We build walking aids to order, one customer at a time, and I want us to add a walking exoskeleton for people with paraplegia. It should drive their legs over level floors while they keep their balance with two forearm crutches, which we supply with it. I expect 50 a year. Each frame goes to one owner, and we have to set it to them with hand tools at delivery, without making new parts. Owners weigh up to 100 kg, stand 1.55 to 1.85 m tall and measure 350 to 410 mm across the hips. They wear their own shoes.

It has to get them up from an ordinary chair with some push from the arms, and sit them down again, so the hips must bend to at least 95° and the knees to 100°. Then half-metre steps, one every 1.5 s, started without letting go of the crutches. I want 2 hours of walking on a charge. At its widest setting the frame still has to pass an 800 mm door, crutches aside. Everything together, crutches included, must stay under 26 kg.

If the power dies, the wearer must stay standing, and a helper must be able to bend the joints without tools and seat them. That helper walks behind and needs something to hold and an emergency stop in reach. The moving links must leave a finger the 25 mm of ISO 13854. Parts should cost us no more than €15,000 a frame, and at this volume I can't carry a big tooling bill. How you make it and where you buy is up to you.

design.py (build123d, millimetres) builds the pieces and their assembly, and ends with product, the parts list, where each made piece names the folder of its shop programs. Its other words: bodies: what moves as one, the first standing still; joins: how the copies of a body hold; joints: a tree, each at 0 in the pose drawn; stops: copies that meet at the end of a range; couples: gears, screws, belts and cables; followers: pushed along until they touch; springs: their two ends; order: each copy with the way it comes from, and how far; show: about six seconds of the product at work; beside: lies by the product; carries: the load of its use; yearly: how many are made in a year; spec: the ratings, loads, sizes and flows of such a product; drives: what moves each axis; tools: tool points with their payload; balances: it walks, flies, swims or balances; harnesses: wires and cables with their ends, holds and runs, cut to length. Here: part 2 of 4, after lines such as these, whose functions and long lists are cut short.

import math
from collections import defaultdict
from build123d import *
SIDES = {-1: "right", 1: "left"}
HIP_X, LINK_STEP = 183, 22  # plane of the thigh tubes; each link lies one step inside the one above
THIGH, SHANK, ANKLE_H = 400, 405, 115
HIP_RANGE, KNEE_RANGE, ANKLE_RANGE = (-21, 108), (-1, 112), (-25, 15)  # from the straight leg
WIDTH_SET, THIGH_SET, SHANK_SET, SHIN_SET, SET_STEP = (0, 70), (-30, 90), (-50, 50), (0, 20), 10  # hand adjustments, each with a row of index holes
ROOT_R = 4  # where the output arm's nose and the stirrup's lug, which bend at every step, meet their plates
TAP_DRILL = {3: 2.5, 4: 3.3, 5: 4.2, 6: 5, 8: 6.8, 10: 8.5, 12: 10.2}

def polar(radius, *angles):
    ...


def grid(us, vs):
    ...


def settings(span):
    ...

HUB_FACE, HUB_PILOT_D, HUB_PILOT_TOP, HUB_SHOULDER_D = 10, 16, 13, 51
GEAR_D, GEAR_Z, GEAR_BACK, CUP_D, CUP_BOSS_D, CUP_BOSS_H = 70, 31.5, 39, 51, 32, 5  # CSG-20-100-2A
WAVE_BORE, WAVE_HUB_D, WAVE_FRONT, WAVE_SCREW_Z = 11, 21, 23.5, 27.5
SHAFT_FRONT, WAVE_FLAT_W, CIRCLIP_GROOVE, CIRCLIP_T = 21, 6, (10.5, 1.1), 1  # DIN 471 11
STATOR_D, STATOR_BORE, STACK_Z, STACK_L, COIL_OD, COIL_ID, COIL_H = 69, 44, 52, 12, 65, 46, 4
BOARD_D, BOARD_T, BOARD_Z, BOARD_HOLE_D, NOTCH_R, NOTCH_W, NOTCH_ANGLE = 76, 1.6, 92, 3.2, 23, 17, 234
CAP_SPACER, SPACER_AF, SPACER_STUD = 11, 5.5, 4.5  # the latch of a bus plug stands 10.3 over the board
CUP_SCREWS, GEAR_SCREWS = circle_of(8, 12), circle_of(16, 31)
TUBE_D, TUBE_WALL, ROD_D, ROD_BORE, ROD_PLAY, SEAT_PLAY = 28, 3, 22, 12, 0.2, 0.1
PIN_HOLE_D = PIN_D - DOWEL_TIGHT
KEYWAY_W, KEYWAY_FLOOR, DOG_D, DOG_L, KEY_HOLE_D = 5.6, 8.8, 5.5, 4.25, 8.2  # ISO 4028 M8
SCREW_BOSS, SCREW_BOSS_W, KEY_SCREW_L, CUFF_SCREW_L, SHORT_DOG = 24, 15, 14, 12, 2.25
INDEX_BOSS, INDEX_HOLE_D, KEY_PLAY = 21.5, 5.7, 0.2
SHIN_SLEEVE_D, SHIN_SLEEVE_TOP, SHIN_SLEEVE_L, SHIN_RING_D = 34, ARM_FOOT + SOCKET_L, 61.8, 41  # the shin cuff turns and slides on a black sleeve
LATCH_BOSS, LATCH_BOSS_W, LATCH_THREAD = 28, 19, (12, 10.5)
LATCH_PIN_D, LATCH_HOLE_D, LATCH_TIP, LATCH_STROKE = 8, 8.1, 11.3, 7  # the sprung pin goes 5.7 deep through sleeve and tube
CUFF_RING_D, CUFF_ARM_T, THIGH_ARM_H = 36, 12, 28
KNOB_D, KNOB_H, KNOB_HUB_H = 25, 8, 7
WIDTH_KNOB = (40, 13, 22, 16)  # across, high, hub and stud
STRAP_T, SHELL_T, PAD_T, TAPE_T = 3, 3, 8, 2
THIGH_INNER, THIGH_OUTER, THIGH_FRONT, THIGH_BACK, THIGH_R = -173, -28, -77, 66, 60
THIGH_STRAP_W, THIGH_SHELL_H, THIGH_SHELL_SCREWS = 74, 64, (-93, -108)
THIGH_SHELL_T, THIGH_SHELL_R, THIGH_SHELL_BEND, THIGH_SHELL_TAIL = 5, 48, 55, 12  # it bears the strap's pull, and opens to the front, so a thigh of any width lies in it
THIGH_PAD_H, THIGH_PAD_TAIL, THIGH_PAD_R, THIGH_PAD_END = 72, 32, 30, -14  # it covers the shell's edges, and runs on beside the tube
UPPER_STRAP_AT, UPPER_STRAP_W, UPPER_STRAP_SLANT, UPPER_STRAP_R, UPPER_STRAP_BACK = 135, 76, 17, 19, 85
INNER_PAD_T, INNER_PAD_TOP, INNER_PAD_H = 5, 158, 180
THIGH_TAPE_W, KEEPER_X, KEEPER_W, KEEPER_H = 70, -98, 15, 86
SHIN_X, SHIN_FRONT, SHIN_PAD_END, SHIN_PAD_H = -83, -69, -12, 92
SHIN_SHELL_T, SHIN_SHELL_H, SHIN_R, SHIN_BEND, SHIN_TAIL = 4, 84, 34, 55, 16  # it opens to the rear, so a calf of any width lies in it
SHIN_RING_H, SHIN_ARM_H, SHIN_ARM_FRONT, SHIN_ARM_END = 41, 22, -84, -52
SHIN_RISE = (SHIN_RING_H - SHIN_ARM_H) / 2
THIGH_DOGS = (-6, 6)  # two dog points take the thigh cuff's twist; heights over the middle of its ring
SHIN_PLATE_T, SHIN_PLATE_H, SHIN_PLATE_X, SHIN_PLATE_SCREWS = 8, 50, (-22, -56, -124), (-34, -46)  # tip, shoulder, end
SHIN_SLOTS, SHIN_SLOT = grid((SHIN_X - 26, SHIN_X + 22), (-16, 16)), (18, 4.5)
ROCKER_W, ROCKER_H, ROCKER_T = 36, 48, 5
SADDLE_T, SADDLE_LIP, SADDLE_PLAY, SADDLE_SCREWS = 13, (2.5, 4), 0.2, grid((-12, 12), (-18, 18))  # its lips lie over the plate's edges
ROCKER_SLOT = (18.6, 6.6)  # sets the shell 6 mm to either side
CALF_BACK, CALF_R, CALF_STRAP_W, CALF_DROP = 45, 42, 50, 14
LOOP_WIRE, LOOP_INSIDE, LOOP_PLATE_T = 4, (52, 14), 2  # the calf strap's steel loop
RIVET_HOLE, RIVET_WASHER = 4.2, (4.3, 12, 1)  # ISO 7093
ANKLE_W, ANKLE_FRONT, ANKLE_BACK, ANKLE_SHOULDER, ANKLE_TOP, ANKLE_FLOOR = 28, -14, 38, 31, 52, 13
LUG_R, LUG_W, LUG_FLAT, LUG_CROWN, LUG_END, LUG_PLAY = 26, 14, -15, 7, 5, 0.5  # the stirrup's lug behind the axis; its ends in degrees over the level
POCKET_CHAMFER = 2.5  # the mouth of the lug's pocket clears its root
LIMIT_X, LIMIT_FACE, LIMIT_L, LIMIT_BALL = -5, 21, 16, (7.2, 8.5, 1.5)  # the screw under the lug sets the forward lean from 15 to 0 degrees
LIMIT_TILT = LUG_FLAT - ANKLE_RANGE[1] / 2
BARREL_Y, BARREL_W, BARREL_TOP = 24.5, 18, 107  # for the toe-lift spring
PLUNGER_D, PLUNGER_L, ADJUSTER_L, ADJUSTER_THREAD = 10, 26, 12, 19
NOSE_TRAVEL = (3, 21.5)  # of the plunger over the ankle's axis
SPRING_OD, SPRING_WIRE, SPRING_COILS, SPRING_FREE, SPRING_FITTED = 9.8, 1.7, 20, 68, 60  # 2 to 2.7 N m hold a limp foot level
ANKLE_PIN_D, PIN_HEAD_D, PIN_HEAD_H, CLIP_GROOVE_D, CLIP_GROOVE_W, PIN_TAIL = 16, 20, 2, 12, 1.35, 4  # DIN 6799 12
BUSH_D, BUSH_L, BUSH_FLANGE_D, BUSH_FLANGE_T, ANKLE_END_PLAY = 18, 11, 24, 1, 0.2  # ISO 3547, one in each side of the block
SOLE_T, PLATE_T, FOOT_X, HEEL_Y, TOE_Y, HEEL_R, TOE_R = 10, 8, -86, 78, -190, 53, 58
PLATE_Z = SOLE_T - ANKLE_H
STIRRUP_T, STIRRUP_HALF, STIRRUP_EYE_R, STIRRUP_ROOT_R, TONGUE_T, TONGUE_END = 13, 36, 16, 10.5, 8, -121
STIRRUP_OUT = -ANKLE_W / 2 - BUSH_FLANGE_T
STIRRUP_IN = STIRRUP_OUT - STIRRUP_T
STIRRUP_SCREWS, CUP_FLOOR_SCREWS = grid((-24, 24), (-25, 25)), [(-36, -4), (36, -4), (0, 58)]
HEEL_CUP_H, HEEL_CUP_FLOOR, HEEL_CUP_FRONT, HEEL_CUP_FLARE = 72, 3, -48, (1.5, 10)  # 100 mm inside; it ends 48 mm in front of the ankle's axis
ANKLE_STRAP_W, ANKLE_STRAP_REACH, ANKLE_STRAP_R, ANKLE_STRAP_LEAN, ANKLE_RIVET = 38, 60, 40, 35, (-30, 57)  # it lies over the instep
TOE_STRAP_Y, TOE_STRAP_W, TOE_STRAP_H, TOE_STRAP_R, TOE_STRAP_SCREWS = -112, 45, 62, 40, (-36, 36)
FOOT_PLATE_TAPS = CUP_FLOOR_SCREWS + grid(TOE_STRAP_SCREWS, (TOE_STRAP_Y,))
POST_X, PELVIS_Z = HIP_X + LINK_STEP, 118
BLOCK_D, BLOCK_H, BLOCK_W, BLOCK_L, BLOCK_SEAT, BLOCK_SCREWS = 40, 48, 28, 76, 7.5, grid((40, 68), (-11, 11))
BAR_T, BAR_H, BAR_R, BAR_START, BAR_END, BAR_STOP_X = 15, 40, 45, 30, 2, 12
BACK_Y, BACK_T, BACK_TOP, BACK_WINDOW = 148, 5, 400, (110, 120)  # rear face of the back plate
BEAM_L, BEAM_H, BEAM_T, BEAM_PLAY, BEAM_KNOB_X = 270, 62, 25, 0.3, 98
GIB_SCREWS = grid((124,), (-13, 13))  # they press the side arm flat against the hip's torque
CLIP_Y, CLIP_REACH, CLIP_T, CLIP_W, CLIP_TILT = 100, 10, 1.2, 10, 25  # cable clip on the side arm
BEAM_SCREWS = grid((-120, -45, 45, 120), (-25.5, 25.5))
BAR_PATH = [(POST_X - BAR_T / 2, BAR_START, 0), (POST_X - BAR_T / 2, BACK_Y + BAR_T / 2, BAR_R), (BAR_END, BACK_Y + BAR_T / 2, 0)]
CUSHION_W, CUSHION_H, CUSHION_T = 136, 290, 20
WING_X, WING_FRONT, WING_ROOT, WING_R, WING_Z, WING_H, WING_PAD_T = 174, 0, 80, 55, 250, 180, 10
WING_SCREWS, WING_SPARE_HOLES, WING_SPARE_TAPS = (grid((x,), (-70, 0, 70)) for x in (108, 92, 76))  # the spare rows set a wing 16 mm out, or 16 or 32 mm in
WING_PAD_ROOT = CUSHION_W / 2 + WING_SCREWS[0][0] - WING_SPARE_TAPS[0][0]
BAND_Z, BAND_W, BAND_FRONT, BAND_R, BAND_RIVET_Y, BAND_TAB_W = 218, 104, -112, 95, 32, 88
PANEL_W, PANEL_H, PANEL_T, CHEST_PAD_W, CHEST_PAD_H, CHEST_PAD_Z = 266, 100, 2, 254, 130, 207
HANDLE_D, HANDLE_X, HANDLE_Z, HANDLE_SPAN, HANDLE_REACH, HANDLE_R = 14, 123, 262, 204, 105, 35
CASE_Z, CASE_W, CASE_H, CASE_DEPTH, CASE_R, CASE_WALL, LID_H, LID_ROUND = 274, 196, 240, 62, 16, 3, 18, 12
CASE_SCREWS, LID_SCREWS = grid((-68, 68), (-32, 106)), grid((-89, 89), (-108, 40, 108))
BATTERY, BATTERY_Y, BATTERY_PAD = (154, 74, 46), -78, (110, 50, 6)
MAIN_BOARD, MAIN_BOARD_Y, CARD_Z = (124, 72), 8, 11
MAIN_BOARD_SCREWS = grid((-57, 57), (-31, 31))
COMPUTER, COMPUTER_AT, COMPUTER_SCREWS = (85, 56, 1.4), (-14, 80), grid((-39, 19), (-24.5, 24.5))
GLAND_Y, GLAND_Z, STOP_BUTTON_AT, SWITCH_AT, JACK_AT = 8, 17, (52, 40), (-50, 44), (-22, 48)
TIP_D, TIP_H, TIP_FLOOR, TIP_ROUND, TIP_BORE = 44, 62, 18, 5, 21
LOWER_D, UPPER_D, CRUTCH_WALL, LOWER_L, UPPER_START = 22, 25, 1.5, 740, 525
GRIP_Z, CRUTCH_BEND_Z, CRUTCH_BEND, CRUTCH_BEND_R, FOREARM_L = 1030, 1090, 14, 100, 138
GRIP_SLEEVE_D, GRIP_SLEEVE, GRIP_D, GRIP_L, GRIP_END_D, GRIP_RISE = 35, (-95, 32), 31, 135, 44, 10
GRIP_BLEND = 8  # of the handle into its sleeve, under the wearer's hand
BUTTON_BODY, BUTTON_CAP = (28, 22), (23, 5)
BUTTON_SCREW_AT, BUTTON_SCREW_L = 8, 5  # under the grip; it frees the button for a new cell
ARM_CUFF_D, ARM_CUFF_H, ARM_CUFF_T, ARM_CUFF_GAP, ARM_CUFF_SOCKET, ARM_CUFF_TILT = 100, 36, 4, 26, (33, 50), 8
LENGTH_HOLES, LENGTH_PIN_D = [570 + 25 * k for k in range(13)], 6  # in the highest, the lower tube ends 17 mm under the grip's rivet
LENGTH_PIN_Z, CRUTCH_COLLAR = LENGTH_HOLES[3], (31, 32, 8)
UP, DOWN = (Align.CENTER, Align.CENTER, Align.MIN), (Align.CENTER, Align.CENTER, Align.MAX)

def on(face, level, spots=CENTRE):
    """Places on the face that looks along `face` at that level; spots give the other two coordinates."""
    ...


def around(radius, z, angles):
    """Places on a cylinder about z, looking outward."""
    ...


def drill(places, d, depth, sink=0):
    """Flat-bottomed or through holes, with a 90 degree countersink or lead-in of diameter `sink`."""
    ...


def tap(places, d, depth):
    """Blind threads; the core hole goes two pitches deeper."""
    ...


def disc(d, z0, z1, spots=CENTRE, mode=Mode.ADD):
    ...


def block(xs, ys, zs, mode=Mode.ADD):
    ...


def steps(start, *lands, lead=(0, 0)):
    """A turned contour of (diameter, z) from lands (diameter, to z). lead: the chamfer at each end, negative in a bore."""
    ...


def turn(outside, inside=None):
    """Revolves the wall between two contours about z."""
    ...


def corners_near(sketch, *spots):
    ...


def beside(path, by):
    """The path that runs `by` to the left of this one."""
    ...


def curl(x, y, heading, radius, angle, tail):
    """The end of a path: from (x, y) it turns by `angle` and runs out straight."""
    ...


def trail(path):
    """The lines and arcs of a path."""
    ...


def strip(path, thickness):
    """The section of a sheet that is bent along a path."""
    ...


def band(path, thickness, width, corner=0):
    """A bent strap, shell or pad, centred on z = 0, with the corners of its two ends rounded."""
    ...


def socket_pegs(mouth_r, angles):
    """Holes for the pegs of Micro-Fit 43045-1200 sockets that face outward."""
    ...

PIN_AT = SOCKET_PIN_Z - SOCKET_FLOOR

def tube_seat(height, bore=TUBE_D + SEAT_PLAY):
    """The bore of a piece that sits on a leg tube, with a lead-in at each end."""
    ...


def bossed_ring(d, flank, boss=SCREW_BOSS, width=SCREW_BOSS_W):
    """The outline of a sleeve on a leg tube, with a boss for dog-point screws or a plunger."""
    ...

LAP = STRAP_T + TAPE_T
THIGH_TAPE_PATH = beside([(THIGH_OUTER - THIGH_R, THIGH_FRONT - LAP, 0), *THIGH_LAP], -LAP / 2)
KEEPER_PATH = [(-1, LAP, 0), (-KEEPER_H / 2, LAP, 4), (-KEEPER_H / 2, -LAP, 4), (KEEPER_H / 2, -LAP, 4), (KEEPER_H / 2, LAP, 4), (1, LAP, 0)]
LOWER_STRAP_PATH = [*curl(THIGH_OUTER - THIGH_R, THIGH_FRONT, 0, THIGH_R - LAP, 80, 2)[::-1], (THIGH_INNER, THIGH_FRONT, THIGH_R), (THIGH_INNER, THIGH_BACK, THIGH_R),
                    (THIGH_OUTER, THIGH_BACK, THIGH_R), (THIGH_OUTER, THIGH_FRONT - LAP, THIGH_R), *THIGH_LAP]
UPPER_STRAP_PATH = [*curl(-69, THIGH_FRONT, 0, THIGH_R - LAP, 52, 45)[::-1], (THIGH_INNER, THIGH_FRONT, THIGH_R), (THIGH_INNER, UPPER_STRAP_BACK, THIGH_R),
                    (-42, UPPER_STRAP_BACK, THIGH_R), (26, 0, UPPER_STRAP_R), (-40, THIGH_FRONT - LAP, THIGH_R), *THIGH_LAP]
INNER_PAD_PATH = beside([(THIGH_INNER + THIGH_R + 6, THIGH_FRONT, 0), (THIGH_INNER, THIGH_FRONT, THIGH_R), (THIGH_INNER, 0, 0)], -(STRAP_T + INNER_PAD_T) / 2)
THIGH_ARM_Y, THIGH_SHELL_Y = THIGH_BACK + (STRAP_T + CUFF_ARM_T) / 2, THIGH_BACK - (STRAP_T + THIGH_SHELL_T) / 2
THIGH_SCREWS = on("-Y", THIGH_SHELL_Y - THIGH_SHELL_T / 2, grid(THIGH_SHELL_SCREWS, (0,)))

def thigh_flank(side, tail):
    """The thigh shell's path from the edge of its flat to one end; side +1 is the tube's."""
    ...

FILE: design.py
def thigh_pad_wing():
    corner, (x, y, _) = thigh_flank(1, THIGH_PAD_TAIL)
    return [corner, (x, y, THIGH_PAD_R), (x, THIGH_PAD_END, 0)]


THIGH_SHELL_PATH = thigh_flank(-1, THIGH_SHELL_TAIL)[::-1] + thigh_flank(1, THIGH_SHELL_TAIL)
THIGH_PAD_PATH = beside(thigh_flank(-1, THIGH_PAD_TAIL)[::-1] + thigh_pad_wing(), -(THIGH_SHELL_T + PAD_T) / 2)


def shin_flank(side):
    """The shin shell's path from the edge of its saddle to one end; side +1 is the tube's."""
    return curl(SHIN_X + side * ROCKER_W / 2, SHIN_FRONT, 90 - 90 * side, SHIN_R, side * SHIN_BEND, SHIN_TAIL)


def shin_end(side):
    """On the outer face of the shell, at one end: x runs on past the end, z looks outward."""
    along, outward = (Vector(side * x, y) for x, y in polar(1, SHIN_BEND, SHIN_BEND - 90))
    return Plane(Vector(*shin_flank(side)[-1][:2]) + outward * SHIN_SHELL_T / 2, x_dir=along, z_dir=outward).location


def by_shin_end(side, along, over):
    return tuple((shin_end(side) * Pos(along, 0, over)).position)[:2]


def calf_rivets(side, over, count=3):
    return [shin_end(side) * Pos(-SHIN_TAIL / 2, CALF_DROP * (k - count // 2), over) for k in range(count)]


SHIN_SHELL_PATH = shin_flank(1)[::-1] + shin_flank(-1)
SHIN_SHELL_SCREWS = on("+Y", SHIN_FRONT + SHIN_SHELL_T / 2, [(SHIN_X + x, z) for x, z in SADDLE_SCREWS])
SHIN_PAD_WINGS = [[(x, y, 20), (x, SHIN_PAD_END, 0)] for x, y in (by_shin_end(side, 2, -SHIN_SHELL_T - PAD_T / 2) for side in SIDES)]
SHIN_PAD_PATH = SHIN_PAD_WINGS[1][::-1] + beside(SHIN_SHELL_PATH, -(SHIN_SHELL_T + PAD_T) / 2)[1:-1] + SHIN_PAD_WINGS[0]
LOOP_X, LOOP_Y = by_shin_end(-1, LOOP_WIRE, LOOP_PLATE_T + LOOP_WIRE / 2)
CALF_SIDE, CALF_TURN = by_shin_end(1, 2.5, STRAP_T / 2), LOOP_Y + LOOP_INSIDE[1] + (LOOP_WIRE - STRAP_T) / 2
CALF_LAP = [(LOOP_X + LAP + CALF_R, CALF_BACK + LAP, 0), *curl(CALF_SIDE[0] - CALF_R, CALF_BACK + LAP, 0, CALF_R + LAP, -75, 2)]
CALF_STRAP_PATH = [*curl(*by_shin_end(1, -SHIN_TAIL, STRAP_T / 2), 180 + SHIN_BEND, SHIN_R + (SHIN_SHELL_T + STRAP_T) / 2, -15, 1)[::-1], (*CALF_SIDE, 6),
                   (CALF_SIDE[0], CALF_BACK, CALF_R), (LOOP_X + LAP, CALF_BACK, CALF_R), (LOOP_X + LAP, CALF_TURN, 4.5), (LOOP_X - LAP, CALF_TURN, 4.5),
                   curl(*CALF_LAP[0][:2], 180, CALF_R + LAP, 80, 0)[0], *CALF_LAP[1:]]
CALF_TAPE_PATH = beside(CALF_LAP, -LAP / 2)


def cuff_ring(height, d=CUFF_RING_D, *boss):
    outline = bossed_ring(d, 53, *boss)
    extrude(outline, height / 2, both=True)
    return outline


def cuff_arm(ring, path, height, z=0, d=CUFF_RING_D):
    with BuildSketch(Plane.XY.offset(z)) as s:
        add(ring)
        add(strip(path, CUFF_ARM_T))
        roots = [v for v in s.vertices() if abs(math.hypot(v.X, v.Y) - d / 2) < 0.01 and v.X < 5 and v.Y * path[1][1] > 1]
        fillet(roots, 8.5)
    extrude(s.sketch, height / 2, both=True)


def make_thigh_cuff_arm():
    with BuildPart() as p:
        cuff_arm(cuff_ring(THIGH_ARM_H), [(-5, 8, 0), (-24, THIGH_ARM_Y, THIGH_R), (THIGH_SHELL_SCREWS[1] - 10, THIGH_ARM_Y, 0)], THIGH_ARM_H)
        tube_seat(THIGH_ARM_H)
        drill(on("+X", SCREW_BOSS, grid((0,), THIGH_DOGS)), 8, SCREW_BOSS)
        drill(THIGH_SCREWS, 5, 20)
    return p.part


def make_thigh_shell():
    with BuildPart() as p:
        add(band(THIGH_SHELL_PATH, THIGH_SHELL_T, THIGH_SHELL_H, 10))
        drill(THIGH_SCREWS, 5.5, THIGH_SHELL_T)
    return p.part


def make_thigh_pad():
    return band(THIGH_PAD_PATH, PAD_T, THIGH_PAD_H, 10)


def make_inner_thigh_pad():
    return band(INNER_PAD_PATH, INNER_PAD_T, INNER_PAD_H, 5)


def make_lower_thigh_strap():
    with BuildPart() as p:
        add(band(LOWER_STRAP_PATH, STRAP_T, THIGH_STRAP_W))
        drill(THIGH_SCREWS, 5.5, THIGH_SHELL_T + STRAP_T)
    return p.part


def make_thigh_hook_tape():
    return band(THIGH_TAPE_PATH, TAPE_T, THIGH_TAPE_W)


def make_strap_keeper():
    return band(KEEPER_PATH, TAPE_T, KEEPER_W)


def slanted_band(path, thickness, width, side):
    """The upper thigh strap goes round the thigh rod as well, and falls toward the crotch."""
    slant = Rot(0, -UPPER_STRAP_SLANT, 0) * Box(4 * HIP_X, 2 * HIP_X, width * math.cos(math.radians(UPPER_STRAP_SLANT)))
    inside = [Face.extrude(Pos(0, 0, -2 * width) * edge, (0, 0, 4 * width)) & slant for edge in trail(beside(path, thickness / 2))]
    with BuildPart() as p:
        add(Solid.thicken(Shell(inside), -thickness))
        if side < 0:
            mirror(about=Plane.YZ, mode=Mode.REPLACE)
    return p.part


def make_left_upper_thigh_strap():
    return slanted_band(UPPER_STRAP_PATH, STRAP_T, UPPER_STRAP_W, 1)


def make_right_upper_thigh_strap():
    return slanted_band(UPPER_STRAP_PATH, STRAP_T, UPPER_STRAP_W, -1)


def make_left_upper_hook_tape():
    return slanted_band(THIGH_TAPE_PATH, TAPE_T, THIGH_TAPE_W, 1)


def make_right_upper_hook_tape():
    return slanted_band(THIGH_TAPE_PATH, TAPE_T, THIGH_TAPE_W, -1)


def shin_cuff_arm(side):
    middle = SHIN_ARM_FRONT + CUFF_ARM_T / 2
    with BuildPart() as p:
        outline = cuff_ring(SHIN_RING_H, SHIN_RING_D, LATCH_BOSS, LATCH_BOSS_W)
        cuff_arm(outline, [(-4, -8, 0), (-8, middle, 20), (SHIN_ARM_END, middle, 0)], SHIN_ARM_H, SHIN_RISE, SHIN_RING_D)
        tube_seat(SHIN_RING_H, SHIN_SLEEVE_D)
        drill(on("+X", LATCH_BOSS), LATCH_THREAD[0], LATCH_BOSS)
        drill(on("-Y", SHIN_ARM_FRONT, grid(SHIN_PLATE_SCREWS, (SHIN_RISE,))), 5, CUFF_ARM_T)
        if side < 0:
            mirror(about=Plane.YZ, mode=Mode.REPLACE)
    return p.part


def make_left_shin_cuff_arm():
    return shin_cuff_arm(1)


def make_right_shin_cuff_arm():
    return shin_cuff_arm(-1)


def make_shin_plate():
    tip, shoulder, end = SHIN_PLATE_X
    with BuildPart() as p:
        with BuildSketch() as s:
            half = [(tip, SHIN_ARM_H / 2 - 2), (shoulder, SHIN_PLATE_H / 2), (end, SHIN_PLATE_H / 2)]
            Polygon(*half, *[(x, -y) for x, y in half[::-1]], align=None)
            fillet(s.vertices(), 8)
            with Locations(*SHIN_SLOTS):
                SlotOverall(*SHIN_SLOT, mode=Mode.SUBTRACT)
            with Locations((SHIN_X, 0)):
                SlotOverall(*ROCKER_SLOT, mode=Mode.SUBTRACT)
        extrude(amount=SHIN_PLATE_T)
        drill(on("+Z", SHIN_PLATE_T, grid(SHIN_PLATE_SCREWS, (0,))), 5.5, SHIN_PLATE_T)
    return p.part


def slab(width, height, thickness, corner, hole=0):
    with BuildPart() as p:
        with BuildSketch():
            RectangleRounded(width, height, corner)
            if hole:
                Circle(hole / 2, mode=Mode.SUBTRACT)
        extrude(amount=thickness)
    return p.part


def make_shin_rocker_cap():
    return slab(ROCKER_W, ROCKER_H, ROCKER_T, 4, 6.6)


def make_shin_saddle():
    lip, lip_h = SADDLE_LIP
    with BuildPart() as p:
        add(slab(ROCKER_W, SHIN_PLATE_H + 2 * lip, SADDLE_T + lip_h, 2))
        with Locations((0, 0, SADDLE_T)):
            Box(ROCKER_W, SHIN_PLATE_H + SADDLE_PLAY, lip_h, align=UP, mode=Mode.SUBTRACT)
        drill(on("+Z", SADDLE_T), 6, SADDLE_T)
        drill(on("+Z", SADDLE_T, SADDLE_SCREWS), 4, SADDLE_T)
    return p.part


SHIN_SCREW_HOLE, SHIN_RIVET_HOLES = (4.5, 9), calf_rivets(1, 0, 5) + calf_rivets(-1, 0, 5)


def make_shin_shell():
    """Rivet holes above and below the middle let one shell serve both legs."""
    with BuildPart() as p:
        add(band(SHIN_SHELL_PATH, SHIN_SHELL_T, SHIN_SHELL_H, 8))
        drill(SHIN_SHELL_SCREWS, SHIN_SCREW_HOLE[0], SHIN_SHELL_T, sink=SHIN_SCREW_HOLE[1])
        drill(SHIN_RIVET_HOLES, RIVET_HOLE, SHIN_SHELL_T)
    return p.part


def make_shin_pad():
    return band(SHIN_PAD_PATH, PAD_T, SHIN_PAD_H, 15)


def make_calf_strap():
    with BuildPart() as p:
        add(band(CALF_STRAP_PATH, STRAP_T, CALF_STRAP_W))
        drill(calf_rivets(1, STRAP_T), RIVET_HOLE, STRAP_T)
    return p.part


def make_calf_hook_tape():
    return band(CALF_TAPE_PATH, TAPE_T, CALF_STRAP_W)


# ---- Ankle and foot
def lug_outline(flat, crown, width, corner):
    """An arc round the ankle's axis, with a flat lower end and a round upper one."""
    with BuildSketch() as s:
        SlotArc(Edge.make_three_point_arc(*polar(LUG_R, flat - 5, flat, crown)), width)
        Rectangle(2 * LUG_R, LUG_R, rotation=flat, align=(Align.MIN, Align.MAX), mode=Mode.SUBTRACT)
        fillet(corners_near(s, *polar(LUG_R - width / 2, flat), *polar(LUG_R + width / 2, flat)), corner)
    return Plane.YZ * s.sketch


def limit_screw_place(side):
    return Rot(LIMIT_TILT, 0, 0) * on("-Z", -LIMIT_FACE, [(side * LIMIT_X, LUG_R)])[0]


def ankle_block(side):
    """The ends of the pocket in its inner side are the ankle's stops."""
    pocket = lug_outline(LUG_FLAT - ANKLE_RANGE[1], LUG_CROWN - ANKLE_RANGE[0] - math.degrees(LUG_PLAY / LUG_R), LUG_W + 2 * LUG_PLAY, 3.4)
    with BuildPart() as p:
        with BuildSketch(Plane.YZ) as s:
            step = BARREL_Y - BARREL_W / 2
            Polygon((ANKLE_FRONT, ANKLE_TOP), (ANKLE_FRONT, -ANKLE_TOP), (ANKLE_BACK, -ANKLE_TOP), (ANKLE_BACK, BARREL_TOP), (step, BARREL_TOP), (step, ANKLE_TOP), align=None)
            with Locations(*polar(LIMIT_FACE, LIMIT_TILT - 90)):
                Rectangle(2 * ANKLE_H, ANKLE_H, rotation=LIMIT_TILT, align=(Align.CENTER, Align.MAX), mode=Mode.SUBTRACT)
            fillet(s.vertices().sort_by(Axis.Y)[:2], 8)
        extrude(amount=ANKLE_W / 2, both=True)
        with BuildSketch(Plane.XY.offset(ANKLE_SHOULDER)) as s:  # above the shoulder it narrows to the rod's boss and the spring barrel
            Rectangle(3 * ANKLE_W, 3 * ANKLE_W)
            Circle(ANKLE_W / 2 - 0.2, mode=Mode.SUBTRACT)
            with Locations((0, BARREL_Y / 2)):
                SlotCenterToCenter(BARREL_Y, BARREL_W - 0.4, rotation=90, mode=Mode.SUBTRACT)
            fillet(corners_near(s, *polar(ANKLE_W / 2, 50, 130)), 12)
        extrude(amount=BARREL_TOP, mode=Mode.SUBTRACT)
        extrude(Pos(LUG_END + 1, 0, 0) * pocket, ANKLE_W, dir=(-1, 0, 0), mode=Mode.SUBTRACT)
        chamfer(p.edges(Select.LAST).group_by(Axis.X)[0], POCKET_CHAMFER)
        drill(on("+Z", ANKLE_TOP), ROD_D, ANKLE_TOP - ANKLE_FLOOR)
        drill(on("+Z", BARREL_TOP, [(0, BARREL_Y)]), TAP_DRILL[12], BARREL_TOP - NOSE_TRAVEL[0])
        drill(on("+Z", BARREL_TOP, [(0, BARREL_Y)]), 12, ADJUSTER_THREAD)
        drill([limit_screw_place(1)], 12, LIMIT_FACE)
        drill(on("+X", ANKLE_W / 2) + on("-X", -ANKLE_W / 2), BUSH_D, ANKLE_W / 2, sink=BUSH_D + 1.6)
        drill(on("-Y", ANKLE_FRONT, [(0, ANKLE_FLOOR + PIN_AT)]), PIN_HOLE_D, ANKLE_W / 2)
        if side < 0:
            mirror(about=Plane.YZ, mode=Mode.REPLACE)
    return p.part


def make_left_ankle_block():
    return ankle_block(1)


def make_right_ankle_block():
    return ankle_block(-1)


def stirrup(side):
    """An angle: the upright carries the ankle pin and the stop lug, the tongue lies under the foot plate."""
    bottom, lug = PLATE_Z - TONGUE_T, lug_outline(LUG_FLAT, LUG_CROWN, LUG_W, 3)
    with BuildPart() as p:
        with BuildSketch(Plane.XZ) as s:
            Polygon((TONGUE_END, bottom), (STIRRUP_OUT, bottom), (STIRRUP_OUT, ANKLE_TOP), (STIRRUP_IN, ANKLE_TOP), (STIRRUP_IN, PLATE_Z), (TONGUE_END, PLATE_Z), align=None)
            fillet(corners_near(s, (STIRRUP_IN, PLATE_Z), (STIRRUP_OUT, bottom)), STIRRUP_ROOT_R)
        extrude(amount=STIRRUP_HALF + ROOT_R, both=True)
        extrude(Pos(STIRRUP_OUT, 0, 0) * lug, LUG_END - STIRRUP_OUT, dir=(1, 0, 0))
        fillet(p.edges(Select.LAST).group_by(Axis.X)[0], ROOT_R)
        with BuildSketch(Plane.YZ) as s:
            head = [(STIRRUP_HALF, STIRRUP_HALF), (-STIRRUP_EYE_R, 12), (-STIRRUP_EYE_R, PLATE_Z + 54), (-STIRRUP_HALF, PLATE_Z + 22)]  # clear of the instep strap's rivet
            Polygon(*head, (-STIRRUP_HALF, bottom), (STIRRUP_HALF, bottom), align=None)
            fillet(corners_near(s, *head), STIRRUP_EYE_R)
        extrude(amount=TONGUE_END, both=True, mode=Mode.INTERSECT)
        drill(on("+X", STIRRUP_OUT), ANKLE_PIN_D, STIRRUP_T)
        drill(on("+Z", PLATE_Z, [(FOOT_X + x, y) for x, y in STIRRUP_SCREWS]), 6, TONGUE_T)
        if side < 0:
            mirror(about=Plane.YZ, mode=Mode.REPLACE)
    return p.part


def make_left_stirrup():
    return stirrup(1)


def make_right_stirrup():
    return stirrup(-1)


THRUST_AT = STIRRUP_T + ANKLE_W + 2 * BUSH_FLANGE_T + ANKLE_END_PLAY
CLIP_AT, PIN_SEAT_D, ANKLE_JOURNAL = THRUST_AT + BUSH_FLANGE_T, ANKLE_PIN_D + 0.04, ANKLE_PIN_D - 0.02
ANKLE_PIN = steps(-PIN_HEAD_H, (PIN_HEAD_D, 0), (PIN_SEAT_D, STIRRUP_T - 0.5), (ANKLE_JOURNAL, CLIP_AT), (CLIP_GROOVE_D, CLIP_AT + CLIP_GROOVE_W),
                  (ANKLE_JOURNAL, CLIP_AT + PIN_TAIL), lead=(0, 1))


def make_ankle_pin():
    with BuildPart() as p:
        turn(ANKLE_PIN)
    return p.part


def ring(bore, outside, width, bore_lead=0, lead=0):
    with BuildPart() as p:
        turn(steps(0, (outside, width), lead=(lead, lead)), steps(0, (bore, width), lead=(-bore_lead, -bore_lead)))
    return p.part


PLUNGER = steps(0, (PLUNGER_D, PLUNGER_L), lead=(0.5, 0))


def make_ankle_plunger():
    with BuildPart() as p:
        turn(PLUNGER)
    return p.part


def make_ankle_spring():
    return ring(SPRING_OD - 2 * SPRING_WIRE, SPRING_OD, SPRING_FITTED)


def footprint(grow=0):
    heel, toe = HEEL_Y - HEEL_R, TOE_Y + TOE_R
    lean = math.degrees(math.asin((TOE_R - HEEL_R) / (heel - toe)))
    back = [(x, heel + y) for x, y in polar(HEEL_R + grow, lean, 90, 180 - lean)]
    front = [(x, toe + y) for x, y in polar(TOE_R + grow, 180 - lean, 270, lean)]
    with BuildSketch() as s:
        with BuildLine():
            ThreePointArc(*back)
            Line(back[-1], front[0])
            ThreePointArc(*front)
            Line(front[-1], back[0])
        make_face()
    return s.sketch


def make_foot_plate():
    waist = STIRRUP_IN - STIRRUP_ROOT_R - FOOT_X
    with BuildPart() as p:
        extrude(footprint(), PLATE_T)
        with BuildSketch():  # room for the stirrup's root, on either foot
            with PolarLocations(waist, 2):
                RectangleRounded(HEEL_R, 2 * (STIRRUP_HALF + 8), 8, align=(Align.MIN, Align.CENTER))
        extrude(amount=PLATE_T, mode=Mode.SUBTRACT)
        drill(on("+Z", PLATE_T, STIRRUP_SCREWS), 6.6, PLATE_T, sink=13.5)
        drill(on("+Z", PLATE_T, FOOT_PLATE_TAPS), 4, PLATE_T)
    return p.part


def make_sole():
    with BuildPart() as p:
        extrude(footprint(2), SOLE_T / 2, both=True)
        with BuildSketch():  # room for the stirrup
            with Locations((TONGUE_END - FOOT_X - 1, 0)):
                RectangleRounded(2 * TOE_R, 2 * STIRRUP_HALF + 2, 1, align=(Align.MIN, Align.CENTER))
        extrude(amount=SOLE_T, both=True, mode=Mode.SUBTRACT)
    return p.part


def make_heel_cup():
    inside, (flare, flare_l) = HEEL_R - SHELL_T, HEEL_CUP_FLARE
    with BuildPart() as p:
        for z, radius, mode in ((0, HEEL_R, Mode.ADD), (HEEL_CUP_FLOOR, inside, Mode.SUBTRACT)):
            with BuildSketch(Plane.XY.offset(z)):
                SlotCenterPoint((0, HEEL_CUP_FRONT), (0, HEEL_Y - HEEL_R), 2 * radius)
            extrude(amount=HEEL_CUP_H + 1, mode=mode)
        with BuildSketch(Plane.YZ) as s:
            Polygon((HEEL_CUP_FRONT, HEEL_CUP_H), (HEEL_CUP_FRONT, -1), (HEEL_Y + 1, -1), (HEEL_Y + 1, HEEL_CUP_H), align=None)
            fillet(corners_near(s, (HEEL_CUP_FRONT, HEEL_CUP_H)), 15)
        extrude(amount=HEEL_R + 1, both=True, mode=Mode.INTERSECT)
        with BuildSketch(Plane.XY.offset(HEEL_CUP_FLOOR)):  # the mouth leads the shoe in
            mouth = [(inside + flare, HEEL_CUP_FRONT), (inside, HEEL_CUP_FRONT + flare_l)]
            Polygon(*mouth, *[(-x, y) for x, y in mouth[::-1]], align=None)
        extrude(amount=HEEL_CUP_H, mode=Mode.SUBTRACT)
        drill(on("+Z", HEEL_CUP_FLOOR, CUP_FLOOR_SCREWS), 4.5, HEEL_CUP_FLOOR, sink=9)
        drill(on("+X", HEEL_R, [ANKLE_RIVET]), RIVET_HOLE, 2 * HEEL_R)
    return p.part


def over_instep(start, reach, radius):
    """A strap from its rivet at x = start, over the instep and half round the far corner."""
    heading, turning = (180, 50) if start > 0 else (0, -50)
    return [(start, -14, 0), (start, reach, ANKLE_STRAP_R), *curl(math.copysign(ANKLE_STRAP_R, start) - start, reach, heading, radius, turning, 9)]


INSTEP_HALF = HEEL_R + STRAP_T / 2
ANKLE_STRAP_PATH = over_instep(-INSTEP_HALF, ANKLE_STRAP_REACH, ANKLE_STRAP_R)
ANKLE_HOOK_PATH = over_instep(INSTEP_HALF, ANKLE_STRAP_REACH + STRAP_T, ANKLE_STRAP_R + STRAP_T)
INSTEP_RIVETS = on("-X", -HEEL_R - STRAP_T) + on("+X", HEEL_R + STRAP_T)
TOE_LAP = curl(TOE_STRAP_R - TOE_R, TOE_STRAP_H + LAP, 180, TOE_STRAP_R + LAP, 70, 9)
TOE_STRAP_PATH = [(TOE_R - TOE_STRAP_R, TOE_STRAP_H, 0), (-TOE_R, TOE_STRAP_H, TOE_STRAP_R), (-TOE_R, STRAP_T / 2, 10), (TOE_R, STRAP_T / 2, 10),
                  (TOE_R, TOE_STRAP_H + LAP, TOE_STRAP_R), *TOE_LAP]
TOE_TAPE_PATH = beside([(TOE_R - TOE_STRAP_R - 4, TOE_STRAP_H + LAP, 0), *TOE_LAP], LAP / 2)


def instep_strap(path, place):
    with BuildPart() as p:
        add(band(path, STRAP_T, ANKLE_STRAP_W, 8))
        drill([place], RIVET_HOLE, STRAP_T)
    return p.part


def make_ankle_strap():
    return instep_strap(ANKLE_STRAP_PATH, INSTEP_RIVETS[0])


def make_ankle_hook_strap():
    return instep_strap(ANKLE_HOOK_PATH, INSTEP_RIVETS[1])


def make_toe_hook_tape():
    return band(TOE_TAPE_PATH, TAPE_T, ANKLE_STRAP_W, 4)


def make_toe_strap():
    with BuildPart() as p:
        add(band(TOE_STRAP_PATH, STRAP_T, TOE_STRAP_W, 8))
        drill(on("+Y", STRAP_T, grid(TOE_STRAP_SCREWS, (0,))), 4.2, STRAP_T)
    return p.part


# ---- Pelvis and torso
def make_hip_block():
    with BuildPart() as p:
        with BuildSketch() as s:
            Circle(BLOCK_D / 2)
            Rectangle(BLOCK_W, BLOCK_L, align=(Align.CENTER, Align.MIN))
            fillet(corners_near(s, *polar(BLOCK_D / 2, 45, 135)), 12)
        extrude(amount=BLOCK_H / 2, both=True)
        tube_seat(BLOCK_H)
        with BuildSketch(Plane.YZ):  # the side arm lies between two lips
            with Locations((BAR_START - 6, 0)):
                RectangleRounded(BLOCK_L, BAR_H + 0.6, 5.5, align=(Align.MIN, Align.CENTER))
        extrude(amount=-BLOCK_D, mode=Mode.SUBTRACT)
        drill(on("+X", BLOCK_W / 2, BLOCK_SCREWS), 6.6, BLOCK_W / 2)
        drill(on("+X", BLOCK_W / 2, BLOCK_SCREWS), 11, BLOCK_W / 2 - BLOCK_SEAT)
        drill(on("-Y", -BLOCK_D / 2), PIN_HOLE_D, BLOCK_D / 2)
    return p.part


WIDTH_HOLES = on("+Y", BACK_Y + BAR_T, [(BEAM_KNOB_X - x, 0) for x in settings(WIDTH_SET)])

def make_pelvis_side_arm():
    with BuildPart() as p:
        extrude(strip(BAR_PATH, BAR_T), BAR_H / 2, both=True)
        drill(on("+X", POST_X, BLOCK_SCREWS), 6, BAR_T)
        drill(on("+X", POST_X, [(CLIP_Y, 0)]), 4, BAR_T)
        drill(on("+Y", BACK_Y + BAR_T, [(BAR_STOP_X, 0)]), 5, BAR_T)
        drill(WIDTH_HOLES, INDEX_HOLE_D, DOG_L + 1)
    return p.part


def make_pelvis_beam():
    with BuildPart() as p:
        with BuildSketch():
            RectangleRounded(BEAM_L, BEAM_H, 5)
            with Locations(*[(side * (BAR_STOP_X + sum(WIDTH_SET) / 2), 0) for side in SIDES]):  # the heads of the stop screws run here
                SlotCenterToCenter(WIDTH_SET[1] - WIDTH_SET[0] - 0.9, 9.5, mode=Mode.SUBTRACT)
        extrude(amount=BEAM_T)
        Box(BEAM_L, BAR_H + BEAM_PLAY, BAR_T + BEAM_PLAY, align=UP, mode=Mode.SUBTRACT)
        tap(on("-Z", 0, BEAM_SCREWS), 5, 10.3)
        drill(on("+Z", BEAM_T, grid((-BEAM_KNOB_X, BEAM_KNOB_X), (0,))), 8, BEAM_T)
        drill(on("+Z", BEAM_T, [(side * x, y) for side in SIDES for x, y in GIB_SCREWS]), 10, BEAM_T)
    return p.part


PLATE_BEAM_HOLES = [(x, PELVIS_Z + y) for x, y in BEAM_SCREWS]
PLATE_HANDLE_HOLES = grid((-HANDLE_X, HANDLE_X), (HANDLE_Z - HANDLE_SPAN / 2, HANDLE_Z + HANDLE_SPAN / 2))
PLATE_TAPS = [(x, CASE_Z + y) for x, y in CASE_SCREWS] + [(side * x, WING_Z + y) for side in SIDES for x, y in WING_SCREWS + WING_SPARE_TAPS]


def make_back_plate():
    bottom = PELVIS_Z - BEAM_H / 2 - 4
    with BuildPart() as p:
        with BuildSketch():
            with Locations((0, bottom)):
                RectangleRounded(BEAM_L, BACK_TOP - bottom, 12, align=(Align.CENTER, Align.MIN))
            with Locations((0, CASE_Z + 30)):
                RectangleRounded(*BACK_WINDOW, 25, mode=Mode.SUBTRACT)
        extrude(amount=BACK_T)
        drill(on("+Z", BACK_T, PLATE_BEAM_HOLES + PLATE_HANDLE_HOLES), 5.5, BACK_T, sink=11.2)
        drill(on("+Z", BACK_T, PLATE_TAPS), 4, BACK_T)
    return p.part


def make_back_cushion():
    return slab(CUSHION_W, CUSHION_H, CUSHION_T, 25)


WING_Y = BACK_Y - BACK_T - SHELL_T / 2
WING_PATH = [(WING_ROOT, WING_Y, 0), (WING_X, WING_Y, WING_R), (WING_X, WING_FRONT, 0)]
WING_PAD_PATH = beside([(WING_PAD_ROOT, WING_Y, 0), *WING_PATH[1:]], -(SHELL_T + WING_PAD_T) / 2)
BAND_X = WING_X + (SHELL_T + STRAP_T) / 2
BAND_FRONTS = {-1: BAND_FRONT, 1: BAND_FRONT + LAP}  # the right strap laps 250 mm over the left; the band can be taken in or let out by 120 mm


def band_end(side, width):
    """Along one strap's corner, from the front to where the band is so wide."""
    flat = BAND_X - BAND_R
    return curl(side * flat, BAND_FRONTS[side], 90 - 90 * side, BAND_R, side * round(math.degrees(math.asin((width / 2 - flat - 9) / BAND_R))), 9)


def across_chest(width):
    """The stretch of the outer strap that is so wide, seen from the front."""
    return band_end(-1, width)[::-1] + beside([(0, BAND_FRONTS[1], 0), *band_end(1, width)], -LAP)[1:]


def chest_strap_path(side):
    """From the wing, across the chest, to its free end."""
    lap = beside(across_chest(CHEST_PAD_W), LAP)[1::-1] if side > 0 else across_chest(PANEL_W)[2:]
    return [(side * BAND_X, BAND_RIVET_Y + 20, 0), (side * BAND_X, BAND_FRONTS[side], BAND_R), *lap]


def chest_tab_path(side):
    return beside([chest_strap_path(side)[0], *curl(side * BAND_X, BAND_FRONTS[side] + BAND_R, 270, BAND_R, -44 * side, 11)], side * LAP / 2)


CHEST_TAPE_PATH = beside([(0, BAND_FRONT, 0), *across_chest(CHEST_PAD_W)[2:]], LAP / 2)
CHEST_PANEL_PATH = beside(across_chest(PANEL_W), -(STRAP_T + PANEL_T) / 2)
CHEST_PAD_PATH = beside(across_chest(CHEST_PAD_W), LAP + (STRAP_T + INNER_PAD_T) / 2)


def make_torso_wing():
    """Holes for the chest strap above and below the middle let one wing serve both sides."""
    drop = WING_Z - BAND_Z
    with BuildPart() as p:
        add(band(WING_PATH, SHELL_T, WING_H, 25))
        drill(on("-Y", WING_Y - SHELL_T / 2, WING_SCREWS + WING_SPARE_HOLES), 4.5, SHELL_T)
        drill(on("+X", WING_X + SHELL_T / 2, grid((BAND_RIVET_Y,), range(-2 * drop, 3 * drop, drop))), RIVET_HOLE, SHELL_T)
    return p.part


def make_wing_pad():
    return band(WING_PAD_PATH, WING_PAD_T, WING_H + 10, 25)


def band_rivets(side):
    return on("+X" if side > 0 else "-X", side * (BAND_X + STRAP_T / 2 + TAPE_T), grid((BAND_RIVET_Y,), (BAND_Z - WING_Z, 0, WING_Z - BAND_Z)))


def chest_strap(side):
    with BuildPart() as p:
        add(band(chest_strap_path(side), STRAP_T, BAND_W, 8))
        drill(band_rivets(side), RIVET_HOLE, LAP)
    return p.part


def make_left_chest_strap():
    return chest_strap(1)


def make_right_chest_strap():
    return chest_strap(-1)


def chest_side_tab(side):
    """Sewn onto the chest strap, it doubles the cloth under the rivets."""
    with BuildPart() as p:
        add(band(chest_tab_path(side), TAPE_T, BAND_TAB_W, 10))
        drill(band_rivets(side), RIVET_HOLE, TAPE_T)
    return p.part


def make_left_chest_side_tab():
    return chest_side_tab(1)


def make_right_chest_side_tab():
    return chest_side_tab(-1)


def make_chest_hook_tape():
    return band(CHEST_TAPE_PATH, TAPE_T, BAND_TAB_W, 4)


def make_chest_panel():
    return band(CHEST_PANEL_PATH, PANEL_T, PANEL_H, 4)


def make_chest_pad():
    return band(CHEST_PAD_PATH, INNER_PAD_T, CHEST_PAD_H, 5)


HANDLE_PATH = [(-HANDLE_SPAN / 2, 0, 0), (-HANDLE_SPAN / 2, HANDLE_REACH, HANDLE_R), (HANDLE_SPAN / 2, HANDLE_REACH, HANDLE_R), (HANDLE_SPAN / 2, 0, 0)]
HANDLE_ENDS, HANDLE_THREAD = on("-Y", 0, grid((-HANDLE_SPAN / 2, HANDLE_SPAN / 2), (0,))), 12


def make_helper_handle():
    with BuildPart() as p:
        with BuildSketch(Plane.XZ):
            with Locations(HANDLE_PATH[0][:2]):
                Circle(HANDLE_D / 2)
        sweep(path=Wire(trail(HANDLE_PATH)))
        tap(HANDLE_ENDS, 5, HANDLE_THREAD)
    return p.part


# ---- Back case
MAIN_BOARD_POSTS = [(x, MAIN_BOARD_Y + y) for x, y in MAIN_BOARD_SCREWS]
COMPUTER_POSTS = [(COMPUTER_AT[0] + x, COMPUTER_AT[1] + y) for x, y in COMPUTER_SCREWS]
GLAND_PLACES = on("+X", CASE_W / 2, [(GLAND_Y, GLAND_Z)]) + on("-X", -CASE_W / 2, [(GLAND_Y, GLAND_Z)])
STOP_BUTTON_PLACE, SWITCH_PLACE = on("+Y", CASE_H / 2, [STOP_BUTTON_AT, SWITCH_AT])
JACK_PLACE = on("+X", CASE_W / 2, [JACK_AT])[0]


def case_outline(z, inset=0):
    with BuildSketch(Plane.XY.offset(z)) as s:
        RectangleRounded(CASE_W - 2 * inset, CASE_H - 2 * inset, CASE_R - inset)
    return s.sketch


def make_back_case():  # case and lid are sintered in a flame-retardant grade of PA12
    with BuildPart() as p:
        extrude(case_outline(0), CASE_DEPTH)
        extrude(case_outline(CASE_WALL, CASE_WALL), CASE_DEPTH, mode=Mode.SUBTRACT)
        disc(13, CASE_WALL, CASE_DEPTH, LID_SCREWS)
        disc(8, CASE_WALL, CARD_Z, MAIN_BOARD_POSTS + COMPUTER_POSTS)
        with BuildSketch(Plane.XY.offset(CASE_WALL)):  # battery tray
            with Locations((0, BATTERY_Y)):
                Rectangle(BATTERY[0] + 6, BATTERY[1] + 6)
                RectangleRounded(BATTERY[0] + 0.6, BATTERY[1] + 0.6, 3, mode=Mode.SUBTRACT)
        extrude(amount=22)
        drill(on("+Z", CASE_DEPTH, LID_SCREWS) + on("+Z", CARD_Z, MAIN_BOARD_POSTS), 4, 7)
        drill(on("+Z", CARD_Z, COMPUTER_POSTS), 3.5, 7)
        drill(on("+Z", CASE_WALL, CASE_SCREWS), 4.5, CASE_WALL)
        drill(on("-Z", 0, [(side * x, WING_Z - CASE_Z + y) for side in SIDES for x, y in WING_SPARE_TAPS]), 6, 1)  # room for the tips of the wings' screws
        drill(GLAND_PLACES + [STOP_BUTTON_PLACE], 16.2, CASE_WALL)
        drill([JACK_PLACE], 8.2, CASE_WALL)
        with Locations(SWITCH_PLACE):
            Box(19.2, 12.9, CASE_WALL, align=DOWN, mode=Mode.SUBTRACT)
    return p.part


BATTERY_PAD_Z = CASE_WALL + BATTERY[2] - CASE_DEPTH - 2  # in the lid: the pad is squeezed by a third


def make_case_lid():
    with BuildPart() as p:
        extrude(case_outline(0), LID_H)
        fillet(p.edges().group_by(Axis.Z)[-1], LID_ROUND)
        with BuildPart(mode=Mode.SUBTRACT) as room:
            extrude(case_outline(0, CASE_WALL), LID_H - CASE_WALL)
            fillet(room.edges().group_by(Axis.Z)[-1], LID_ROUND - CASE_WALL)
        disc(13, 0, LID_H - 5, LID_SCREWS)
        disc(10, 0, LID_H - 2.9, LID_SCREWS)
        for y in (-18, 0, 18):  # ribs that hold the battery down
            block((-BATTERY_PAD[0] / 2, BATTERY_PAD[0] / 2), (BATTERY_Y + y - 2, BATTERY_Y + y + 2), (BATTERY_PAD_Z + BATTERY_PAD[2], LID_H - 1))
        drill(on("+Z", LID_H, LID_SCREWS), 4, LID_H)
        drill(on("+Z", LID_H, LID_SCREWS), 7, LID_H - 8)
        with BuildSketch(Plane.XY.offset(LID_H)):  # vents
            with Locations((0, 60)), GridLocations(50, 8, 2, 6):
                SlotOverall(40, 3)
        extrude(amount=-CASE_WALL, mode=Mode.SUBTRACT)
    return p.part


def make_battery_pad():
    return slab(*BATTERY_PAD, 5)


def make_main_board():
    with BuildPart() as p:
        add(slab(*MAIN_BOARD, BOARD_T, 3))
        drill(on("+Z", BOARD_T, MAIN_BOARD_SCREWS), BOARD_HOLE_D, BOARD_T)
        socket_pegs(MAIN_BOARD[0] / 2, (0, 180))
    return p.part


# ---- Crutch
CRUTCH_PATH = [(0, UPPER_START, 0), (0, CRUTCH_BEND_Z, CRUTCH_BEND_R),
               (FOREARM_L * math.sin(math.radians(CRUTCH_BEND)), CRUTCH_BEND_Z + FOREARM_L * math.cos(math.radians(CRUTCH_BEND)), 0)]
CRUTCH_TOP = Pos(0, *CRUTCH_PATH[-1][:2]) * Rot(-CRUTCH_BEND, 0, 0)
HANDLE_AXIS = Rot(90 - GRIP_RISE, 0, 0)
BUTTON_SCREW = HANDLE_AXIS * on("-Y", -BUTTON_BODY[0] / 2 - BUTTON_SCREW_L, [(0, GRIP_L - BUTTON_SCREW_AT)])[0]
GRIP_RIVET_Z, CUFF_RIVET_Z = -28, -36


def make_crutch_lower_tube():
    with BuildPart() as p:
        turn(steps(TIP_FLOOR, (LOWER_D - ROD_PLAY, TIP_FLOOR + LOWER_L)), steps(TIP_FLOOR, (LOWER_D - 2 * CRUTCH_WALL, TIP_FLOOR + LOWER_L)))
        drill(on("+X", LOWER_D / 2, [(0, LENGTH_PIN_Z)]), LENGTH_PIN_D, LOWER_D)
    return p.part


def make_crutch_upper_tube():
    with BuildPart() as p:
        with BuildSketch(Plane.XY.offset(UPPER_START)):
            Circle(UPPER_D / 2)
            Circle(UPPER_D / 2 - CRUTCH_WALL, mode=Mode.SUBTRACT)
        sweep(path=Plane.YZ * Wire(trail(CRUTCH_PATH)))
        drill(on("+X", UPPER_D / 2, grid((0,), LENGTH_HOLES)), LENGTH_PIN_D + 0.1, UPPER_D)
        drill(on("+X", UPPER_D / 2, [(0, GRIP_Z + GRIP_RIVET_Z)]) + [CRUTCH_TOP * on("+X", UPPER_D / 2, [(0, CUFF_RIVET_Z)])[0]], RIVET_HOLE, UPPER_D)
    return p.part


RIVET_FLATS = 32


def rivet_seat(z):
    for face, side in (("+X", 1), ("-X", -1)):
        drill(on(face, side * (RIVET_FLATS / 2 + 3), [(0, z)]), 8, 3)
    drill(on("+X", RIVET_FLATS / 2, [(0, z)]), RIVET_HOLE, RIVET_FLATS)


def make_crutch_grip():
    low, high = GRIP_SLEEVE
    with BuildPart() as p:
        turn([(UPPER_D + 4, low), (GRIP_SLEEVE_D, low / 2), (GRIP_SLEEVE_D, high - 6), (UPPER_D + 4, high)])
        with BuildSketch(Plane(HANDLE_AXIS * Plane.YZ.location)):
            with BuildLine():
                palm = Spline((GRIP_D / 2 - 1, 0), (GRIP_D / 2 - 1, 20), (GRIP_D / 2 + 1, GRIP_L / 2), (GRIP_D / 2 + 1, GRIP_L - 32), (GRIP_END_D / 2, GRIP_L - 5))
                rim = RadiusArc(palm @ 1, (GRIP_END_D / 2 - 5, GRIP_L), -5)
                Polyline(rim @ 1, (0, GRIP_L), (0, 0), palm @ 0)
            make_face()
        revolve(axis=Axis.Z.located(HANDLE_AXIS))
        fillet(p.edges(Select.NEW), GRIP_BLEND)
        drill(on("+Z", high), UPPER_D + 0.3, high - low)
        drill([HANDLE_AXIS * Pos(0, 0, GRIP_L)], BUTTON_BODY[0] + 0.3, BUTTON_BODY[1])
        drill([BUTTON_SCREW], 4, 2 * BUTTON_SCREW_L)
        drill([BUTTON_SCREW * Pos(0, 0, 4)], 6, 4)
        rivet_seat(GRIP_RIVET_Z)
    return p.part


def make_forearm_cuff():
    socket_d, socket_l = ARM_CUFF_SOCKET
    with BuildPart() as p:
        with BuildSketch():
            with Locations((0, -(ARM_CUFF_D + UPPER_D) / 2 - 0.5)):
                Circle(ARM_CUFF_D / 2)
                Circle(ARM_CUFF_D / 2 - ARM_CUFF_T, mode=Mode.SUBTRACT)
                Rectangle(ARM_CUFF_GAP, ARM_CUFF_D, align=(Align.CENTER, Align.MAX), mode=Mode.SUBTRACT)
            Rectangle(socket_d - 4, UPPER_D / 2 + ARM_CUFF_T, align=(Align.CENTER, Align.MAX))
        extrude(amount=ARM_CUFF_D, both=True)
        with BuildSketch(Plane.YZ):  # the open ends rise toward the front
            rise = polar(ARM_CUFF_D, 180 - ARM_CUFF_TILT)[0]
            SlotCenterPoint((0, -ARM_CUFF_H / 2), (rise[0] - 3, rise[1] - ARM_CUFF_H / 2), ARM_CUFF_H)
        extrude(amount=ARM_CUFF_D, both=True, mode=Mode.INTERSECT)
        turn(steps(-socket_l, (socket_d, 6), lead=(2, 3)))
        drill(on("-Z", -socket_l), UPPER_D + 0.3, socket_l)
        rivet_seat(CUFF_RIVET_Z)
    return p.part


def make_crutch_collar():
    outside, length, lip = CRUTCH_COLLAR
    with BuildPart() as p:
        turn(steps(-lip, (outside, length - lip), lead=(2.5, 1.5)), steps(-lip, (LOWER_D + 0.2, 0), (UPPER_D + 0.2, length - lip)))
    return p.part


# ---- Bought parts
def hexagon(across, z0, z1, mode=Mode.ADD):
    with BuildSketch(Plane.XY.offset(z0)) as s:
        RegularPolygon(across / 2, 6, major_radius=False)
    extrude(s.sketch, z1 - z0, mode=mode)


def cap_screw(d, length):
    head, key = {3: (5.5, 2.5), 4: (7, 3), 5: (8.5, 4), 6: (10, 5)}[d]
    with BuildPart() as p:
        turn(steps(-length, (d, 0), (head, d), lead=(0.12 * d, 0.1 * d)))
        hexagon(key, 0.45 * d, d, Mode.SUBTRACT)
    return p.part


SMALL_KEY = {2.5: 1.5, 3: 2, 4: 2.5, 5: 3, 6: 4}


def button_screw(d, length):
    head, height = min(1.9 * d, 10.5), 0.55 * d
    with BuildPart() as p:
        turn(steps(-length, (d, 0), (head, 0.15 * height), lead=(0.12 * d, 0)) + [(0.82 * head, 0.55 * height), (0.48 * head, height)])
        hexagon(SMALL_KEY[d], 0.3 * height, height, Mode.SUBTRACT)
    return p.part


def countersunk_screw(d, length):
    with BuildPart() as p:
        turn(steps(-length, (d, -0.62 * d), lead=(0.1 * d, 0)) + [(2.24 * d, 0)])
        hexagon(SMALL_KEY[d], -0.44 * d, 0, Mode.SUBTRACT)
    return p.part


def set_screw(d, length, dog=0):
    with BuildPart() as p:
        turn(steps(-length, (DOG_D, dog - length), (d, 0)) if dog else steps(-length, (d, 0), lead=(0.05 * d + 0.2, 0)))
        hexagon(d / 2, -0.39 * length, 0, Mode.SUBTRACT)
    return p.part


def dowel(d, length, lead=0.5):
    with BuildPart() as p:
        turn(steps(0, (d, length), lead=(lead, lead)))
    return p.part


def rivet(grip):
    with BuildPart() as p:
        turn([(2, -grip - 2.2), (5.4, -grip - 1.2), (7, -grip), (4, -grip), (4, 0), (7, 0), (5.4, 1.2), (2, 2.2)])
    return p.part


def insert(d):
    with BuildPart() as p:
        turn(steps(-4, (d + 1, 0)), steps(-4, (d, 0)))
    return p.part


def nut(d, across, height):
    with BuildPart() as p:
        hexagon(across, 0, height)
        drill(on("+Z", height), d, height)
    return p.part


def spacer(length):
    with BuildPart() as p:
        hexagon(SPACER_AF, 0, length)
        disc(3, -SPACER_STUD - (BOARD_T if length == CAP_SPACER else 0), 0)
        drill(on("+Z", length), 3, 7.5)
    return p.part


def make_width_knob():
    """The shoulder behind the dog point lies at z = 0."""
    across, height, hub, stud = WIDTH_KNOB
    with BuildPart() as p:
        with BuildSketch(Plane.XY.offset(stud + KNOB_HUB_H)) as s:
            Circle(across / 2)
            with PolarLocations(across * 0.56, 6):
                Circle(across * 0.17, mode=Mode.SUBTRACT)
            fillet(s.vertices(), 1.5)
        extrude(amount=height)
        turn(steps(-DOG_L, (DOG_D, 0), (8, stud), (hub, stud + KNOB_HUB_H)))
    return p.part


def make_cuff_plunger_body():
    """Its shoulder lies at z = 0."""
    size, length = LATCH_THREAD
    with BuildPart() as p:
        turn(steps(-length, (size, KNOB_HUB_H + 1), lead=(0.5, 0)))
        hexagon(14, 0, 3)
        drill(on("-Z", -length), LATCH_PIN_D + 0.02, length + LATCH_STROKE)
        drill(on("+Z", KNOB_HUB_H + 1), 5.1, 1)
    return p.part


def make_cuff_knob():
    """The plunger's pull knob with its pin."""
    with BuildPart() as p:
        turn(steps(LATCH_TIP - LATCH_BOSS, (LATCH_PIN_D - 0.03, 0), (5, KNOB_HUB_H + 1), (KNOB_D, KNOB_HUB_H + KNOB_H), lead=(0.3, 2)))
    return p.part


def make_circlip():
    with BuildPart() as p:
        with BuildSketch():
            with Locations((0, -0.4)):
                Circle(CIRCLIP_GROOVE[0] / 2 + 1.4)
            with Locations(*grid((-2.1, 2.1), (6.5,))):
                Circle(1.7)
                Circle(0.75, mode=Mode.SUBTRACT)
            Circle(CIRCLIP_GROOVE[0] / 2, mode=Mode.SUBTRACT)
            Rectangle(1, 9, align=(Align.CENTER, Align.MIN), mode=Mode.SUBTRACT)
        extrude(amount=CIRCLIP_T)
    return p.part


def make_lean_limit_screw():
    flat, ball, proud = LIMIT_BALL
    with BuildPart() as p:
        turn([(flat, -LIMIT_L), (ball, proud - LIMIT_L), *steps(proud - LIMIT_L, (12, 0), lead=(1, 0))])
        hexagon(6, -5, 0, Mode.SUBTRACT)
    return p.part


def make_circular_spline():
    with BuildPart() as p:
        turn(steps(GEAR_Z, (GEAR_D - 0.02, GEAR_BACK), lead=(0.4, 0.6)), steps(GEAR_Z, (CUP_D + 0.2, GEAR_BACK)))
        drill(on("+Z", GEAR_BACK, GEAR_SCREWS), 3.5, GEAR_BACK - GEAR_Z)
    return p.part


def make_flexspline():
    diaphragm, boss = HUB_FACE + 2, HUB_FACE + CUP_BOSS_H
    with BuildPart() as p:
        turn(steps(HUB_FACE, (CUP_BOSS_D, diaphragm), (CUP_D - 0.6, GEAR_Z), (CUP_D, GEAR_BACK)),
             [(HUB_PILOT_D, HUB_FACE), (HUB_PILOT_D, boss), (CUP_BOSS_D + 1, boss), (CUP_BOSS_D + 1, diaphragm + 0.5), (CUP_D - 1.6, diaphragm + 0.5), (CUP_D - 1.6, GEAR_BACK)])
        drill(on("+Z", boss, CUP_SCREWS), 5.5, CUP_BOSS_H)
    return p.part


def make_wave_generator():
    with BuildPart() as p:
        turn(steps(WAVE_FRONT, (WAVE_HUB_D, GEAR_Z), (CUP_D - 1.7, GEAR_BACK), lead=(0.5, 0.3)), steps(WAVE_FRONT, (WAVE_BORE, GEAR_BACK)))
        with BuildSketch(Plane.XY.offset(GEAR_BACK)):  # between the rings of its thin bearing
            Circle(CUP_D / 2 - 2.5)
            Circle(CUP_D / 2 - 6, mode=Mode.SUBTRACT)
        extrude(amount=-1.5, mode=Mode.SUBTRACT)
        drill(on("+X", WAVE_HUB_D / 2, [(0, WAVE_SCREW_Z)]), 4, WAVE_HUB_D / 2)
    return p.part


def make_motor_stator():
    top = STACK_Z + STACK_L
    with BuildPart() as p:
        turn(steps(STACK_Z - COIL_H, (COIL_OD, STACK_Z), (STATOR_D, top), (COIL_OD, top + COIL_H), lead=(1, 1)),
             steps(STACK_Z - COIL_H, (COIL_ID, STACK_Z), (STATOR_BORE, top), (COIL_ID, top + COIL_H), lead=(-1, -1)))
        with Locations(*around(STATOR_BORE / 2, STACK_Z + STACK_L / 2, range(10, 360, 20))):  # slot openings
            Box(1.5, STACK_L, 1.6, mode=Mode.SUBTRACT)
    return p.part
